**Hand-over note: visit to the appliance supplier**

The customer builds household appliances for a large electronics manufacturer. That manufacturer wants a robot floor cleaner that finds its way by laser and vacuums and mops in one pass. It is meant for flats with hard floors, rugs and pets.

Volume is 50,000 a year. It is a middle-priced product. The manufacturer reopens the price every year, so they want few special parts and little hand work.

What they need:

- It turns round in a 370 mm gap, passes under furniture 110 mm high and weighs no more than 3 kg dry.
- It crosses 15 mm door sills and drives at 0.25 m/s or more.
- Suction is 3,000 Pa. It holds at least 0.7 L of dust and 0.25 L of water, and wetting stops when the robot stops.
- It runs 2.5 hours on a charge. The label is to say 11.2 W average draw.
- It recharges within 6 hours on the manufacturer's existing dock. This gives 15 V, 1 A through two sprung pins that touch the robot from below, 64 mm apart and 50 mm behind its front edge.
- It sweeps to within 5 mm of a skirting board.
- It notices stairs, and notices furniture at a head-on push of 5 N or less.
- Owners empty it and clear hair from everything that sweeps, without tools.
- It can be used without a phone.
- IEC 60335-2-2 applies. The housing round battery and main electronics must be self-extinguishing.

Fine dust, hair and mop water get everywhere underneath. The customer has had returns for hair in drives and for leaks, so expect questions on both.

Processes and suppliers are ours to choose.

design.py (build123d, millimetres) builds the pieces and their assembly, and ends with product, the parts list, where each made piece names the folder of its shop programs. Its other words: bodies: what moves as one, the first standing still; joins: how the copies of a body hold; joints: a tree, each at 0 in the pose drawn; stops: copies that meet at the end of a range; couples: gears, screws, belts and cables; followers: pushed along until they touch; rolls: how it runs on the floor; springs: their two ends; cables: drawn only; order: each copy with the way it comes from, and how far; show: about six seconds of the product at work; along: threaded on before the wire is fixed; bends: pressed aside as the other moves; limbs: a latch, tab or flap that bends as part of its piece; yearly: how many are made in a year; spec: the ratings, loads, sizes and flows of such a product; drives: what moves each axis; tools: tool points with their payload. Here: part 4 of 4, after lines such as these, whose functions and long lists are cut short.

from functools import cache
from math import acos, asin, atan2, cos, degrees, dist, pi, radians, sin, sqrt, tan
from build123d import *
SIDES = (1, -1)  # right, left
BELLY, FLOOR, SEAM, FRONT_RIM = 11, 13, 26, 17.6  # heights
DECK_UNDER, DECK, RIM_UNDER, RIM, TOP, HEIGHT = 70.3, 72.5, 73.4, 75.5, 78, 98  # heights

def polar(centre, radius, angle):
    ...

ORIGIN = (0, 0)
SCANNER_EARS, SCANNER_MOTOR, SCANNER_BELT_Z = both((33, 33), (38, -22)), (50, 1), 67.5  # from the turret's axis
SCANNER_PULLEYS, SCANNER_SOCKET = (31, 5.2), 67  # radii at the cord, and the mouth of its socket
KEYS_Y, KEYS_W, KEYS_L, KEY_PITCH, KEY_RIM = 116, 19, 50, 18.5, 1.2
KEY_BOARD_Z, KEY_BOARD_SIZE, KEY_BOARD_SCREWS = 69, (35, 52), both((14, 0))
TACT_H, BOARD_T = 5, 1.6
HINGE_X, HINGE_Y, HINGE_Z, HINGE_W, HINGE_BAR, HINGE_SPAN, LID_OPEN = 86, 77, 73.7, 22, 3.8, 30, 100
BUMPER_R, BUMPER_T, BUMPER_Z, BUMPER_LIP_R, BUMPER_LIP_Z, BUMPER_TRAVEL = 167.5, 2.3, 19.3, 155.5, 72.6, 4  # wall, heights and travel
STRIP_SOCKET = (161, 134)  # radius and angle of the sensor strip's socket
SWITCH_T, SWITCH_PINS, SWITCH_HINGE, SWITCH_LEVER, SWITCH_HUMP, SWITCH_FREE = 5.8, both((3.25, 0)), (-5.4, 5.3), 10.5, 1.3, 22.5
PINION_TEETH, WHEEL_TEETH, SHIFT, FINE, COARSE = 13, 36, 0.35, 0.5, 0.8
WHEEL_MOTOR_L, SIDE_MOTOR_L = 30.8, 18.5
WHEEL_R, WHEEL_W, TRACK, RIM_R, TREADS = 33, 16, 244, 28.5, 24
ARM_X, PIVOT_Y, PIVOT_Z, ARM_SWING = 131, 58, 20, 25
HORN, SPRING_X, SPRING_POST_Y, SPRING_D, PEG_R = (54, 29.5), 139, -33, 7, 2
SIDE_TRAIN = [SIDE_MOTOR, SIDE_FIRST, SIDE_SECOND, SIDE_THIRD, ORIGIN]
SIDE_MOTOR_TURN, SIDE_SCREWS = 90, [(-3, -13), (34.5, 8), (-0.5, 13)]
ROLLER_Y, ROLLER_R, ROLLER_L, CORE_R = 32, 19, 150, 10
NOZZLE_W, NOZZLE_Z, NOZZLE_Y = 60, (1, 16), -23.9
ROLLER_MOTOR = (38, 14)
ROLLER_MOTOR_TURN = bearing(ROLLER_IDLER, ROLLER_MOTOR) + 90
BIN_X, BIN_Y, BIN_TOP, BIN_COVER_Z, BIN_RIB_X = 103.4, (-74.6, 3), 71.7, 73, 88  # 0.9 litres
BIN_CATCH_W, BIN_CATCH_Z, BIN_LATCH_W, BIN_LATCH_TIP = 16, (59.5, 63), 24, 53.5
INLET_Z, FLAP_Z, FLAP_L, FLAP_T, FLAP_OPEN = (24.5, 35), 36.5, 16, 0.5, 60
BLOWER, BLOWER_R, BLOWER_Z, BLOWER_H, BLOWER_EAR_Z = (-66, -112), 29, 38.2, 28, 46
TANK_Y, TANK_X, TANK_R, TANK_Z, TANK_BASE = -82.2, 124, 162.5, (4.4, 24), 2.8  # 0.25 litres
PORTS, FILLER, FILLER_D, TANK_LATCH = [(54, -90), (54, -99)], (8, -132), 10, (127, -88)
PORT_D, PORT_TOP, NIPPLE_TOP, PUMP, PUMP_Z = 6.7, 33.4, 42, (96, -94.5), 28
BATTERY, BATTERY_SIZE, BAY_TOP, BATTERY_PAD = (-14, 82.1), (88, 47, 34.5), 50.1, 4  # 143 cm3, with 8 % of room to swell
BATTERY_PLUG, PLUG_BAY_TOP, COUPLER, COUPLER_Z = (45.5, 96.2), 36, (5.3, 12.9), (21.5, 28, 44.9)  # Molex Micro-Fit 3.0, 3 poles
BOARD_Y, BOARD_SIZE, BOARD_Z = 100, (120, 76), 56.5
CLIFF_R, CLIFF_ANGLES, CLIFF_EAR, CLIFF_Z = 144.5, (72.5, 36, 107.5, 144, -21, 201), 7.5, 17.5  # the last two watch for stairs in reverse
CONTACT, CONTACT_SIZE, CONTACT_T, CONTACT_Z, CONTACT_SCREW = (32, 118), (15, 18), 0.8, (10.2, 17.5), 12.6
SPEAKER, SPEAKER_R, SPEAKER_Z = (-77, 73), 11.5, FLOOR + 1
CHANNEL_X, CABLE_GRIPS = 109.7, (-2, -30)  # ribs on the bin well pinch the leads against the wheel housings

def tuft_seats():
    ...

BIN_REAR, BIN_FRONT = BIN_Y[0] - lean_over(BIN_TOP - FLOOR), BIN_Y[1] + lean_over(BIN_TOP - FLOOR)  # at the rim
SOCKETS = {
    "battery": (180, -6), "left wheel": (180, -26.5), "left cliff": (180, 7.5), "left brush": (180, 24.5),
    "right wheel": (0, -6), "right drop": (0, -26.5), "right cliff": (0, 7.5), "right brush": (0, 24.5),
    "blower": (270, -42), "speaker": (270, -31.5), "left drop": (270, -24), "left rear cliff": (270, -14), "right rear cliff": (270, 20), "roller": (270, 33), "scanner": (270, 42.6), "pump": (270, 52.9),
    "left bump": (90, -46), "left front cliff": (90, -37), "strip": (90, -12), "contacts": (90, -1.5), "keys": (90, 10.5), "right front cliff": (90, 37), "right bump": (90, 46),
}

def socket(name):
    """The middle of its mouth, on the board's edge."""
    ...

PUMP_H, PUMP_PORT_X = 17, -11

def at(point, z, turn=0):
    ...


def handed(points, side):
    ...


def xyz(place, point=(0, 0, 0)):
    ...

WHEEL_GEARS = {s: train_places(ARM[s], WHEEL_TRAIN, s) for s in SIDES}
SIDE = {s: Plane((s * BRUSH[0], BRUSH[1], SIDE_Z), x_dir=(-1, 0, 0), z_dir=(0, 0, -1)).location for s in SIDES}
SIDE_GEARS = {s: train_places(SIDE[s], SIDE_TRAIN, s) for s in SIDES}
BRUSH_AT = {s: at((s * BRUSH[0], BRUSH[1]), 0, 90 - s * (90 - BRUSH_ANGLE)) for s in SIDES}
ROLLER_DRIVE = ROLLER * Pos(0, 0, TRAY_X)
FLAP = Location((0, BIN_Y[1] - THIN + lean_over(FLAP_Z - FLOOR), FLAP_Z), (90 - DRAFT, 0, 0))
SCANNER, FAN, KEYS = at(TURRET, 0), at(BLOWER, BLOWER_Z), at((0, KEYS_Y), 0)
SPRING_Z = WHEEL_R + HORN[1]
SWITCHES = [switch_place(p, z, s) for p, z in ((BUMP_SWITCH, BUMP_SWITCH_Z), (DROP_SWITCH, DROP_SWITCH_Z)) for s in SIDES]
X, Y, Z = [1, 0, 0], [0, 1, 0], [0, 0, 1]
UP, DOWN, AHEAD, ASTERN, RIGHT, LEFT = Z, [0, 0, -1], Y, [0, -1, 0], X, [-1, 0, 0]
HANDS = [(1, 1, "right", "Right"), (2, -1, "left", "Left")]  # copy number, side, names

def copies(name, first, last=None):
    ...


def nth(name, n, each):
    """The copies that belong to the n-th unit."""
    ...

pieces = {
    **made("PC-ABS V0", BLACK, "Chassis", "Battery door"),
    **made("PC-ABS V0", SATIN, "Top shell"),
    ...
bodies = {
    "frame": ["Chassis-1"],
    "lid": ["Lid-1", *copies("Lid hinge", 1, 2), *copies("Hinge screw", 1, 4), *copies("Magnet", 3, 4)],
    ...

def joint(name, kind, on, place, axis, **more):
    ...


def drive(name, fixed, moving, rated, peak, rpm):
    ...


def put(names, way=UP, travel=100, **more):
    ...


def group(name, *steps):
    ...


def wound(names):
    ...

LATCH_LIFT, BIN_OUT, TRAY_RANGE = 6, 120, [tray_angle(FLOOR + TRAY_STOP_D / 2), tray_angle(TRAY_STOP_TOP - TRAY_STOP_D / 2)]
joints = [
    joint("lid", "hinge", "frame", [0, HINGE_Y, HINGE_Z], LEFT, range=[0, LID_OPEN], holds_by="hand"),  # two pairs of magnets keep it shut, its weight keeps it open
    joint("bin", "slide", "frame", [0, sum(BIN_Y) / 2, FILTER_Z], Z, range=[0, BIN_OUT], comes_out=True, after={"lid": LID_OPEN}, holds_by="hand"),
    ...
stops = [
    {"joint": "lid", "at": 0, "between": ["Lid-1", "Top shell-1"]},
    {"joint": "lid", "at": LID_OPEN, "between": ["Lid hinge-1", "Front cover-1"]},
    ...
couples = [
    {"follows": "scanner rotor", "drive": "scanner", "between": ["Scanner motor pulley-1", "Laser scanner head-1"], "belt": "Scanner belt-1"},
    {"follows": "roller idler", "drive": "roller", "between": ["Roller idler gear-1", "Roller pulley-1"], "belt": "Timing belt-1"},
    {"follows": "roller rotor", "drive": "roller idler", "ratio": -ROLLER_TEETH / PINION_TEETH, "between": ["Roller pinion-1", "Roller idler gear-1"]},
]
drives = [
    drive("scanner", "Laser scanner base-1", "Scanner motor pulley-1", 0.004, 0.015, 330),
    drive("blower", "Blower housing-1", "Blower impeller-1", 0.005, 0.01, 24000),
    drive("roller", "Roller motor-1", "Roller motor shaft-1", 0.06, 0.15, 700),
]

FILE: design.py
joins = [
    *[[magnet, seat, "glue"] for n, seat in enumerate(("Top shell-1", "Lid-1", "Chassis-1", "Water tank-1"), 1) for magnet in nth("Magnet", n, 2)],
    *[[f"Magnet-{k}", f"Magnet-{k + 2}", "magnet"] for k in (5, 6)],
    ["Battery pad-1", "Chassis-1", "glue"], ["Battery socket-1", "Chassis-1", "snap"], ["Battery plug-1", "Battery socket-1", "press"],  # the plug also has its thumb latch
    *[[f"Tactile switch-{k}", "Key board-1", "solder"] for k in (1, 2, 3)],
    *[[key_cap, f"Tactile button-{k}", "press"] for k, key_cap in enumerate(("End key-1", "Power key-1", "End key-2"), 1)],
    ["Speaker-1", "Chassis-1", "glue"], ["Bumper window-1", "Bumper-1", "glue"], ["Infrared sensor strip-1", "Bumper-1", "glue"],
    ["Roller pinion-1", "Roller motor shaft-1", "press"], ["Idler pin-1", "Roller gear case-1", "press"], ["Idler pin-1", "Roller gear cover-1", "press"], ["Roller bush-1", "Roller gear case-1", "press"],
    ["Roller pulley-1", "Roller shaft-1", "press"], ["Roller plug-1", "Roller core-1", "glue"], ["Roller bearing inner ring-1", "Roller plug-1", "press"],
    ["Roller bearing outer ring-1", "Roller end cap-1", "press"], ["Roller guard-1", "Roller tray-1", "snap"], ["Guard lip-1", "Roller guard-1", "glue"], ["Bellows-1", "Roller tray-1", "glue"],
    *[[f"{name}-{k}", "Roller core-1", "glue"] for name in ("Roller blade", "Bristle strip") for k in (1, 2)],
    ["Caster stem-1", "Caster fork-1", "press"], ["Caster axle-1", "Caster fork-1", "snap"], ["Caster clip-1", "Caster stem-1", "snap"],
    *[[f"Bin hinge pin-{k}", "Bin cover-1", "press"] for k in (1, 2)], ["Cover gasket-1", "Bin cover-1", "glue"], ["Inlet flap-1", "Dust bin-1", "glue"],
    ["Filter frame-1", "Dust bin-1", "snap"], ["HEPA filter-1", "Filter frame-1", "press"], ["Filter gasket-1", "HEPA filter-1", "glue"],
    ["Duct gasket-1", "Air duct-1", "glue"], ["Duct floor gasket-1", "Chassis-1", "glue"], ["Blower gasket-1", "Air duct-1", "glue"],
    ["Tank base-1", "Water tank-1", "weld"], ["Filler plug-1", "Water tank-1", "press"], ["Water tank-1", "Chassis-1", "snap"],
    *[[f"Water hose-{k}", nipple, "press"] for k in (1, 2) for nipple in ("Chassis-1", "Water pump-1")],
    *[[f"Port seal-{k}", "Water tank-1", "press"] for k in (1, 2)],  # stretched over the spigots into their grooves
    *[[f"Hook-and-loop tape-{k}", other, how] for k in range(1, 6) for other, how in (("Tank base-1", "glue"), ("Mop cloth-1", "sew"))],
]
followers, springs, modules, fitting = [], [], [], []

for n, side, hand, Hand in HANDS:
    out, inward, arm = [side, 0, 0], [-side, 0, 0], f"{hand} wheel arm"
    case, cover, housing = f"{Hand} wheel gear case-1", f"{Hand} wheel gear cover-1", f"{Hand} wheel housing-1"
    side_case, side_base = f"{Hand} side gear case-1", f"{Hand} side gear base-1"
    wheel_gears = [f"Motor pinion-{n}", *nth("Compound gear", n, 2), f"Wheel third gear-{n}", f"Wheel output gear-{n}"]
    side_gears = [f"Motor pinion-{n + 2}", *copies("Compound gear", 3 * n + 2, 3 * n + 4), f"Side output gear-{n}"]
    wheel_pins, side_pins, bushes, tufts = nth("Gear pin", n, 3), copies("Gear pin", 4 * n + 3, 4 * n + 6), nth("Axle bush", n, 2), nth("Bristle tuft", n, 3)
    bodies[arm] = [case, cover, f"Wheel motor-{n}", *nth("Gear cover screw", n, 3), *nth("Motor screw", n, 2), *wheel_pins, *bushes]
    joints.append(joint(arm, "hinge", "frame", [side * TRACK / 2, PIVOT_Y, PIVOT_Z], X, range=[0, ARM_SWING], lifted=True, holds_by="load"))
    for unit, on, gears, places, axis, motor in ((f"{hand} wheel", arm, wheel_gears, WHEEL_GEARS[side], X, "Wheel motor"), (f"{hand} side brush", "frame", side_gears, SIDE_GEARS[side], Z, "Side brush motor")):
        names = [f"{unit} rotor", f"{unit} first gear", f"{unit} second gear", f"{unit} third gear", unit]
        bodies.update({name: [gear] for name, gear in zip(names, gears)})
        bodies[names[0]].append(f"{motor} shaft-{n}")
        joints += [joint(name, "hinge", on, xyz(place), axis) for name, place in zip(names, places)]
        couples += [{"follows": names[k], "drive": names[k + 1], "ratio": -WHEEL_TEETH / PINION_TEETH, "between": gears[k:k + 2]} for k in (3, 2, 1, 0)]
        joins.append([gears[0], f"{motor} shaft-{n}", "press"])
    bodies[f"{hand} wheel"] += [f"Wheel axle-{n}", f"Wheel hub-{n}", f"Tyre-{n}"]
    bodies[f"{hand} side brush"] += [f"Side brush hub-{n}", f"Brush screw-{n}", f"Felt washer-{n}", *tufts]
    drives += [drive(f"{hand} wheel", f"Wheel motor-{n}", f"Wheel motor shaft-{n}", 0.12, 0.5, 87), drive(f"{hand} side brush", f"Side brush motor-{n}", f"Side brush motor shaft-{n}", 0.03, 0.12, 150)]
    stops += [{"joint": arm, "at": end, "between": [case, housing]} for end in (0, ARM_SWING)]
    springs.append({"copy": f"Wheel spring-{n}", "from": ["frame", [side * SPRING_X, SPRING_POST_Y + PEG_R, SPRING_Z]], "to": [arm, [side * SPRING_X, HORN[0] - PEG_R, SPRING_Z]]})
    for name, k, presser, seat in ((f"{hand} bump switch", n, "Bumper-1", "Chassis-1"), (f"{hand} drop switch", n + 2, case, housing)):
        bodies[name] = [f"Switch lever-{k}"]
        joints.append(joint(name, "hinge", "frame", xyz(SWITCHES[k - 1], (*SWITCH_HINGE, SWITCH_T / 2)), [0, 0, -side], range=[0, SWITCH_FREE]))
        followers.append({"joint": name, "between": [f"Switch lever-{k}", presser], "toward": -1})
        joins.append([f"Lever switch-{k}", seat, "glue"])
    joins += [*[[p, case, "press"] for p in wheel_pins + bushes], *[[p, cover, "press"] for p in wheel_pins], *[[p, side_case, "press"] for p in side_pins], *[[p, side_base, "press"] for p in side_pins[:3]], *[[t, f"Side brush hub-{n}", "glue"] for t in tufts], [f"Side brush hub-{n}", f"Brush screw-{n}", "snap"],
              [f"Tyre-{n}", f"Wheel hub-{n}", "overmould"], [f"Wheel axle-{n}", f"Wheel hub-{n}", "press"], [wheel_gears[4], f"Wheel axle-{n}", "press"], [f"Pivot pin-{n}", "Chassis-1", "press"]]
    modules += [
        group(f"{hand} wheel", put(f"Wheel hub-{n}"), {"put": [f"Tyre-{n}"], "in_place": "poured"}, put(f"Wheel axle-{n}", inward, 40)),  # the tyre is injected round the hub
        group(arm, put(case), put(bushes[0], inward, 40), put([bushes[1], *wheel_pins], out, 30), put([f"Wheel motor-{n}", f"Wheel motor shaft-{n}"], inward, 40), put(nth("Motor screw", n, 2), out, 30),
              *[put(gear, out, 30) for gear in wheel_gears[:4]], put(f"@{hand} wheel", inward, 50), put(wheel_gears[4], out, 30), put(cover, out, 30), put(nth("Gear cover screw", n, 3), out, 20)),
        group(f"{hand} wheel housing", put(housing), put([f"Lever switch-{n + 2}", f"Switch lever-{n + 2}"], UP, 40)),
        group(f"{hand} side drive", put(side_case), put(side_pins, DOWN, 30), put([f"Side brush motor-{n}", f"Side brush motor shaft-{n}"], UP, 20), put(nth("Motor screw", n + 2, 2), DOWN, 30),
              *[put(gear, DOWN, 30) for gear in side_gears], put(side_base, DOWN, 30)),
        group(f"{hand} side brush", put(f"Side brush hub-{n}"), *[put(t, [round(v, 4) for v in Plane(BRUSH_AT[side] * seat).z_dir], 15) for t, seat in zip(tufts, tuft_seats())]),
    ]
    fitting += [put([f"Lever switch-{n}", f"Switch lever-{n}"]), put(f"@{arm}"), put(f"Pivot pin-{n}", out, 60), put(f"@{hand} wheel housing"), put(nth("Housing screw", n, 3), DOWN, 30),
                put(f"Wheel spring-{n}", UP, 20), put(f"@{hand} side drive"), put(nth("Side drive screw", n, 3), DOWN, 30)]  # the spring is stretched and hooked on

order = [
    *modules,
    group("caster wheel", put("Caster wheel-1"), put("Caster axle-1", RIGHT, 40)),
    group("caster", put("Caster fork-1"), put("Caster stem-1", DOWN, 45), put("@caster wheel", DOWN, 30)),
    group("roller tray", put("Roller gear case-1"), put(["Roller bush-1", "Idler pin-1"], RIGHT, 30), put(["Roller motor-1", "Roller motor shaft-1"], LEFT, 20), put(copies("Motor screw", 9, 10), RIGHT, 30),
          put("Roller pinion-1", RIGHT, 30), put("Roller idler gear-1", RIGHT, 30), put("Roller shaft-1", LEFT, 30), put("Roller pulley-1", RIGHT, 30), wound(["Timing belt-1"]),  # the endless belt goes on with the pulley
          put("Roller tray-1", LEFT, 60), put(copies("Roller case screw", 1, 2), RIGHT, 30), put("Roller gear cover-1", RIGHT, 20), put(copies("Gear cover screw", 7, 9), RIGHT, 20)),
    group("roller", put("Roller core-1"), put("Roller blade-1", UP, 20), put("Roller blade-2", DOWN, 20), put("Bristle strip-1", AHEAD, 30), put("Bristle strip-2", ASTERN, 30), put("Roller plug-1", LEFT, 20),
          put(["Roller bearing inner ring-1", "Roller bearing outer ring-1"], LEFT, 20), put("Roller end cap-1", LEFT, 20)),
    group("guard", put("Roller guard-1"), put("Guard lip-1", DOWN, 20)),
    group("duct", put("Air duct-1"), put("Duct gasket-1", AHEAD, 20), put("Blower gasket-1", UP, 30)),
    group("bin cover", put("Bin cover-1"), put("Cover gasket-1", DOWN, 30)),
    group("bin", put("Dust bin-1"), put("Inlet flap-1", UP, 60), put("Filter frame-1", ASTERN, 30), *[put(f"{name}-1", ASTERN, 30) for name in ("Mesh prefilter", "Foam prefilter", "HEPA filter", "Filter gasket")], put("@bin cover", UP, 30),
          put("Bin hinge pin-1", RIGHT, 50), put("Bin hinge pin-2", LEFT, 50)),
    group("tank", put("Water tank-1"), put("Tank base-1", DOWN, 20), put(["Filler plug-1", *copies("Port seal", 1, 2), *copies("Magnet", 7, 8)], UP, 20), put(copies("Hook-and-loop tape", 1, 5), DOWN, 20), put("Mop cloth-1", DOWN, 20)),
    group("lid", put("Lid-1"), put(copies("Lid hinge", 1, 2) + copies("Magnet", 3, 4), DOWN, 30), put(copies("Hinge screw", 1, 4), DOWN, 30)),
    group("key board", put("Key board-1"), *[put([f"Tactile switch-{k}", f"Tactile button-{k}"], UP, 20) for k in (1, 2, 3)]),
    group("front cover", put("Front cover-1"), put("Light frame-1", DOWN, 20), *[put(name, DOWN, 20) for name in ("Power key-1", "End key-1", "End key-2")], put("@key board", DOWN, 20), put(copies("Key board screw", 1, 2), DOWN, 20)),
    group("top", put("Top shell-1"), put(["Turret cap-1", *copies("Magnet", 1, 2)], UP, 30), put(copies("Cap screw", 1, 4), DOWN, 60), put("@lid", UP, 40), put("@front cover", UP, 30),
          put(copies("Cover screw", 1, 6), DOWN, 60), put(["Laser scanner base-1", "Laser scanner head-1", "Scanner motor pulley-1", "Scanner belt-1"], DOWN, 80), put(copies("Scanner screw", 1, 4), DOWN, 60)),
    group("bumper", put("Bumper-1"), put("Bumper window-1", AHEAD, 160), put("Infrared sensor strip-1", ASTERN, 180)),
    put("Chassis-1"), put(["Battery socket-1", "Battery pad-1", *copies("Magnet", 5, 6)], DOWN, 60),
    put([*copies("Cliff sensor", 1, 6), *copies("Charging contact", 1, 2), "Speaker-1"]), put(copies("Cliff screw", 1, 6) + copies("Contact screw", 1, 2)),
    put("@caster", DOWN, 45), put("Caster clip-1", ASTERN, 10),
    put("@roller tray"), put(copies("Tray washer", 1, 2)), put(copies("Tray screw", 1, 2)), put("Bellows-1", ASTERN, 20),
    *fitting,
    put("Duct floor gasket-1"), put("@duct"), put(copies("Duct screw", 1, 3)), put(["Blower housing-1", "Blower impeller-1"]), put(copies("Blower screw", 1, 3)), put("Water pump-1"), put(copies("Pump screw", 1, 2)), put(copies("Water hose", 1, 2)),
    put("Bumper leaf spring-1"), put("Leaf screw-1"), put("Main board-1"), put(copies("Board screw", 1, 4)),
    put("@bin"), put("@top"), put(copies("Shell screw", 1, 8), DOWN, 80),
    put("@bumper", AHEAD, 170), put("Bumper strip-1", DOWN, 30), put(copies("Strip screw", 1, 6), DOWN, 30),
    put(["Battery plug-1", "Battery-1"], DOWN, 60), put("Battery door-1", DOWN, 30), put(copies("Door screw", 1, 2), DOWN, 30),
    {"put": ["@roller"], "path": [[-4.4, 0, 0], [0, 0, -50]]}, put("@guard", DOWN, 30),
    put(copies("Felt washer", 1, 2), DOWN, 20), put(copies("Brush screw", 1, 2), DOWN, 20), put("@right side brush", DOWN, 20), put("@left side brush", DOWN, 20),
    put("@tank", DOWN, 40),
]

# Supply rails, all on the main board
#   VBAT   11.1 V (9 to 12.6), 6 A   battery, through 18 AWG wire, its plug behind the door (8.5 A), a JST VH (10 A), a 7 A fuse and the main switch; the pack has its own protection and thermistor
#                                    the main switch is a DMP3013SFV: the power key closes it and the controller holds it; open, as shipped, the pack gives 20 uA
#   DOCK   15 V, 1 A                 charging contacts, to a BQ24133 that charges by itself, also a flat pack and with the robot off: 0.82 A, then 12.6 V; 5.4 hours
#   +5V    2 A                       AP63205 from dock or VBAT: scanner, pump, voice amplifier, key light
#   +3V3   2 A                       AP63203 from dock or VBAT: STM32G070 motion controller, ESP32-S3 mapping and Wi-Fi, gyro, encoders, sensors
#   Peak: wheels 1.7, side brushes 0.55, roller 1.5, blower 1.8, converters 0.4; 5.95 A in all
# Drivers and inputs, each with its socket and cable
#   wheel motors and encoders    a DRV8870 each, limited to 0.85 A; two counter inputs    left wheel, right wheel (6 cores)
#   side brush motors            a DRV8870 each, limited to 0.275 A, its shunt read       left brush, right brush
#   roller motor                 CSD16327Q3 with diode and shunt, cut off at 1.5 A        roller
#   blower                       its own driver on VBAT, 1.8 A; PWM out, tacho in         blower (4 cores)
#   water pump                   AO3400A with diode on +5V, 0.16 A                        pump (2 cores in the only plug of 5 poles)
#   scanner                      +5V, 0.3 A; serial data in, speed out                    scanner (4 cores)
#   cliff sensors                six analogue inputs                                      left and right cliff, front and rear cliff (3 cores)
#   bump and drop switches       four inputs with pull-ups                                left and right bump, drop
#   infrared sensor strip        I2C                                                      strip (4 cores)
#   keys and their light         three inputs, AO3400A                                    keys (6 cores)
#   speaker                      PAM8302A                                                 speaker
# The power key, a drop switch, a cliff or a stall stops all drives through the controller; there is no other stop button.
# The leads of keys, scanner and sensor strip have a plug at each end, and slack to plug them with the top or the bumper held 100 mm off.
PLUG_Z, KEY_PLUG_Z, VH_PITCH, GH_PITCH = BOARD_Z + BOARD_T + 2.3, KEY_BOARD_Z - BOARD_T - 2.1, 3.96, 1.25
RED, DARK, WHITE = "red rubber", "black rubber", "white rubber"


def lead(d, finish, *corners, ends_on="frame", riding=1):
    """A cable along these corners, each rounded to 3.3 diameters; its last points ride on the body that it ends on."""
    corners = [Vector(*corner) for corner in corners]
    ways = [(b - a).normalized() for a, b in zip(corners, corners[1:])]
    marks = [(corners[0], ways[0])]
    for corner, before, after in zip(corners[1:], ways, ways[1:]):
        reach = 3.3 * d * tan(radians(before.get_angle(after)) / 2)
        marks += [(corner - before * reach, before), (corner + after * reach, after)]
    marks.append((corners[-1], ways[-1]))
    marks = [mark for mark, last in zip(marks, [None] + marks) if last is None or (mark[0] - last[0]).length > 0.5]
    return {"d": d, "finish": finish, "through": [[ends_on if k >= len(marks) - riding else "frame", [round(v, 2) for v in point], [round(v, 3) for v in way]] for k, (point, way) in enumerate(marks)]}


def plug(name, out, pin=0):
    """A core's place in its socket, and the corner straight ahead of it."""
    facing, (x, y) = SOCKETS[name][0], socket(name)
    mouth = polar((x, y + BOARD_Y), pin, facing + 90)
    return (*mouth, PLUG_Z), (*polar(mouth, out, facing), PLUG_Z)


POLES = [(RED, 0.65), (DARK, -0.65)]
cables = [
    lead(2.4, DARK, *plug("right wheel", 14), (95.3, 93, 50), (95.3, 72, 47), (98.9, 65, 45), (98.9, 58.7, 45), ends_on="right wheel arm"),
    lead(2.4, DARK, *plug("left wheel", 7), (-80, 86, 48), (-95.3, 82, 47), (-95.3, 72, 47), (-98.9, 65, 45), (-98.9, 58.7, 45), ends_on="left wheel arm"),
    lead(2.4, DARK, *plug("blower", 14), (-CHANNEL_X, 20, PLUG_Z), (-CHANNEL_X, -92, 63), (*polar(BLOWER, 16.9, 155), 63)),
    lead(2.4, DARK, *plug("scanner", 43), (CHANNEL_X, 19, 61), (CHANNEL_X, -46, 61), (143, -56, 61), (131, -85, 60), (98, -120, 59.5), xyz(SCANNER, (SCANNER_SOCKET + 12, SCANNER_MOTOR[1], 59.5)), xyz(SCANNER, (SCANNER_SOCKET, SCANNER_MOTOR[1], 59.5))),
    lead(1.8, DARK, *plug("strip", 9), *[(*polar(ORIGIN, r, a), 46) for r, a in ((156.5, 98), (156, 112), (152, 126), (152, STRIP_SOCKET[1]), STRIP_SOCKET)], ends_on="bumper"),
    lead(2.4, DARK, *plug("keys", 9), (-8, 147, 65.8), (-8, 104, 65.8), (-16, 88, 65.3), (-16, 74, KEY_PLUG_Z), (0, 74, KEY_PLUG_Z), (0, KEYS_Y - KEY_BOARD_SIZE[1] / 2, KEY_PLUG_Z)),
]
for finish, k in ((RED, 1), (WHITE, 0), (DARK, -1)):
    x, y, run, z, end = BATTERY_PLUG[0], BATTERY_PLUG[1] - 3 * k, 71.6 - 2 * k, BAY_TOP + 3.8, BATTERY[0] + BATTERY_SIZE[0] / 2
    cables += [
        lead(1.5, finish, *plug("battery", 11 + 2 * k, -VH_PITCH * k), (-71 - 2 * k, run, z), (32 + k, run, z), (x, y, z), (x, y, COUPLER_Z[2])),
        lead(1.5, finish, (x, y, COUPLER_Z[0]), (x, y, 14.5), (x - 10, y, 14.5), (x - 10, y, 32), (end, y, 32)),  # long enough to lower the pack before it is unplugged
    ]
for (finish, pin), k in zip(POLES, SIDES):
    tab = xyz(ROLLER_DRIVE * at(ROLLER_MOTOR, 0, ROLLER_MOTOR_TURN), (k * 9.1, 0, -40.4))
    bends = [(tab[0], 52, tab[2])] if k > 0 else [(tab[0] - 1.4, 52, 46), (tab[0], tab[1], 46)]
    cables += [
        lead(1.2, finish, *plug("roller", 10, 1.5 * pin), *bends, tab, ends_on="roller tray"),
        lead(1, finish, *plug("pump", 50, pin - 1.5 * GH_PITCH), (CHANNEL_X, 12 + pin, 56 + pin), (CHANNEL_X, -55, 56 + pin), (118, PUMP[1] + 4 * k, 40), (118, PUMP[1] + 4 * k, 32), (PUMP[0] + 16, PUMP[1] + 4 * k, 32)),
        lead(1, finish, *plug("speaker", 8, pin), (-71 + pin, 54 + pin, 56), (*polar(SPEAKER, 8.2, 20 * k - 20), 40), (*polar(SPEAKER, 8.2, 20 * k - 20), SPEAKER_Z + 2.6)),
        lead(1.2, finish, *plug("contacts", 6, -1.5 * pin), (k * 6, 144, 48), (k * CONTACT[0], CONTACT[1], 44), (k * CONTACT[0], CONTACT[1], CONTACT_Z[0] + CONTACT_T)),
    ]
for n, side, hand, _ in HANDS:
    for name, angle, bends in ((f"{hand} cliff", CLIFF_ANGLES[1], [*plug(f"{hand} cliff", 30)]), (f"{hand} front cliff", CLIFF_ANGLES[0], [*plug(f"{hand} front cliff", 7), (side * 40, 145, 45)]),
                               (f"{hand} rear cliff", CLIFF_ANGLES[4], [*plug(f"{hand} rear cliff", 42), (side * CHANNEL_X, 20, 51), (side * CHANNEL_X, -52, 51)])):
        x, y = polar(ORIGIN, CLIFF_R, angle)
        cables.append(lead(1.6, WHITE, *bends, (side * x, y, bends[-1][2] - 10), (side * x, y, FLOOR + 9)))
    for (finish, pin), k, terminal in zip(POLES, SIDES, (-5.08, 0)):
        tab = xyz(SIDE[side] * at(handed(SIDE_TRAIN, side)[0], 0, SIDE_MOTOR_TURN), (k * 8.05, 0, -SIDE_MOTOR_L - 2))
        bump, drop = [xyz(SWITCHES[n - 1 + unit], (terminal, -3.8, SWITCH_T / 2)) for unit in (0, 2)]
        start = [*plug("right drop", 8 + pin, pin), (68 + pin, drop[1], 53 + pin)] if side > 0 else [*plug("left drop", 10, pin), (-40, 24, 53 + pin)]
        cables += [
            lead(1, finish, *plug(f"{hand} brush", 8, side * pin), (side * 78, tab[1], tab[2]), tab),
            lead(1, finish, *plug(f"{hand} bump", 5, side * pin), (side * (60 + pin), 141 + pin, 64 + pin), (*bump[:2], 64 + pin), bump),
            lead(1, finish, *start, (*drop[:2], 53 + pin), drop),
        ]

flows = [
    {"of": "air", "bar": 0.03, "in": [0, ROLLER_Y + NOZZLE_Y + 2, ROLLER_R + sum(NOZZLE_Z) / 2], "out": xyz(FAN, (-43, 19.5, 12)), "open": {"inlet flap": FLAP_OPEN}, "bore": 3},  # roller nozzle to blower outlet, through the filters
    {"of": "water", "bar": 0.1, "in": [0, FILLER[1], sum(TANK_Z) / 2], "out": [PUMP[0] + PUMP_PORT_X, PORTS[0][1], PUMP_Z + PUMP_H], "bore": 1},  # tank to pump
    {"of": "water", "bar": 0.1, "in": [PUMP[0] + PUMP_PORT_X, PORTS[1][1], PUMP_Z + PUMP_H], "out": [*PORTS[1], TANK_Z[0] - 0.5], "bore": 1},  # pump to cloth
]

# The charging dock is a unit of its own and is left out
product = {
    "name": "Laser navigation robot vacuum and mop",
    "yearly": 50000,
    "pieces": pieces,
    "bodies": bodies,
    "joins": joins,
    "joints": joints,
    "stops": stops,
    "couples": couples,
    "followers": followers,
    "springs": springs,
    "limbs": [{"name": "inlet flap", "of": "Inlet flap-1", "box": [[-NOZZLE_W, -FLAP_L - 1, -1], [NOZZLE_W, 0, 1]], "at": xyz(FLAP, (0, 0, FLAP_T)), "axis": LEFT, "range": [0, FLAP_OPEN]},
              {"name": "bin latch", "of": "Bin cover-1", "box": [[-BIN_LATCH_W, BIN_FRONT, BIN_LATCH_TIP - 1], [BIN_LATCH_W, BIN_FRONT + 8, BIN_COVER_Z]], "at": [0, BIN_FRONT + 0.75, BIN_COVER_Z], "axis": X, "range": [0, LATCH_LIFT]}],
    "bends": [["Bumper leaf spring-1", "Bumper-1"]],
    "drives": drives,
    "tools": [{"on": "Water tank-1", "at": [0, -112, TANK_Z[1]], "payload_kg": 0.25}],
    "rolls": {"along": Y, "wheels": [["right wheel", "Tyre-1"], ["left wheel", "Tyre-2"], ["caster wheel", "Caster wheel-1"]]},
    "cables": cables,
    "order": order,
    "show": [
        {"move": {"scanner": 360, "blower": 720, "right side brush": 240, "left side brush": -240, "roller": -360}, "seconds": 0.8, "steady": True},
        {"move": {"roll": 350, "scanner": 1440, "blower": 3600, "right side brush": 1320, "left side brush": -1320, "roller": -2160}, "seconds": 2, "steady": True},
        {"move": {"bumper": BUMPER_TRAVEL}, "seconds": 0.2},
        {"move": {"roll": 250, "bumper": 0, "scanner": 1800, "right side brush": 1680, "left side brush": -1680}, "seconds": 0.8},
        {"move": {"lid": LID_OPEN}, "seconds": 1},
        {"move": {"bin": 70}, "seconds": 1.2},
    ],
    "spec": {"size": [335, None, HEIGHT], "grams": 2670, "volts": 11.1, "watts": 11.2, "run_hours": 2.5, "flows": flows},
}
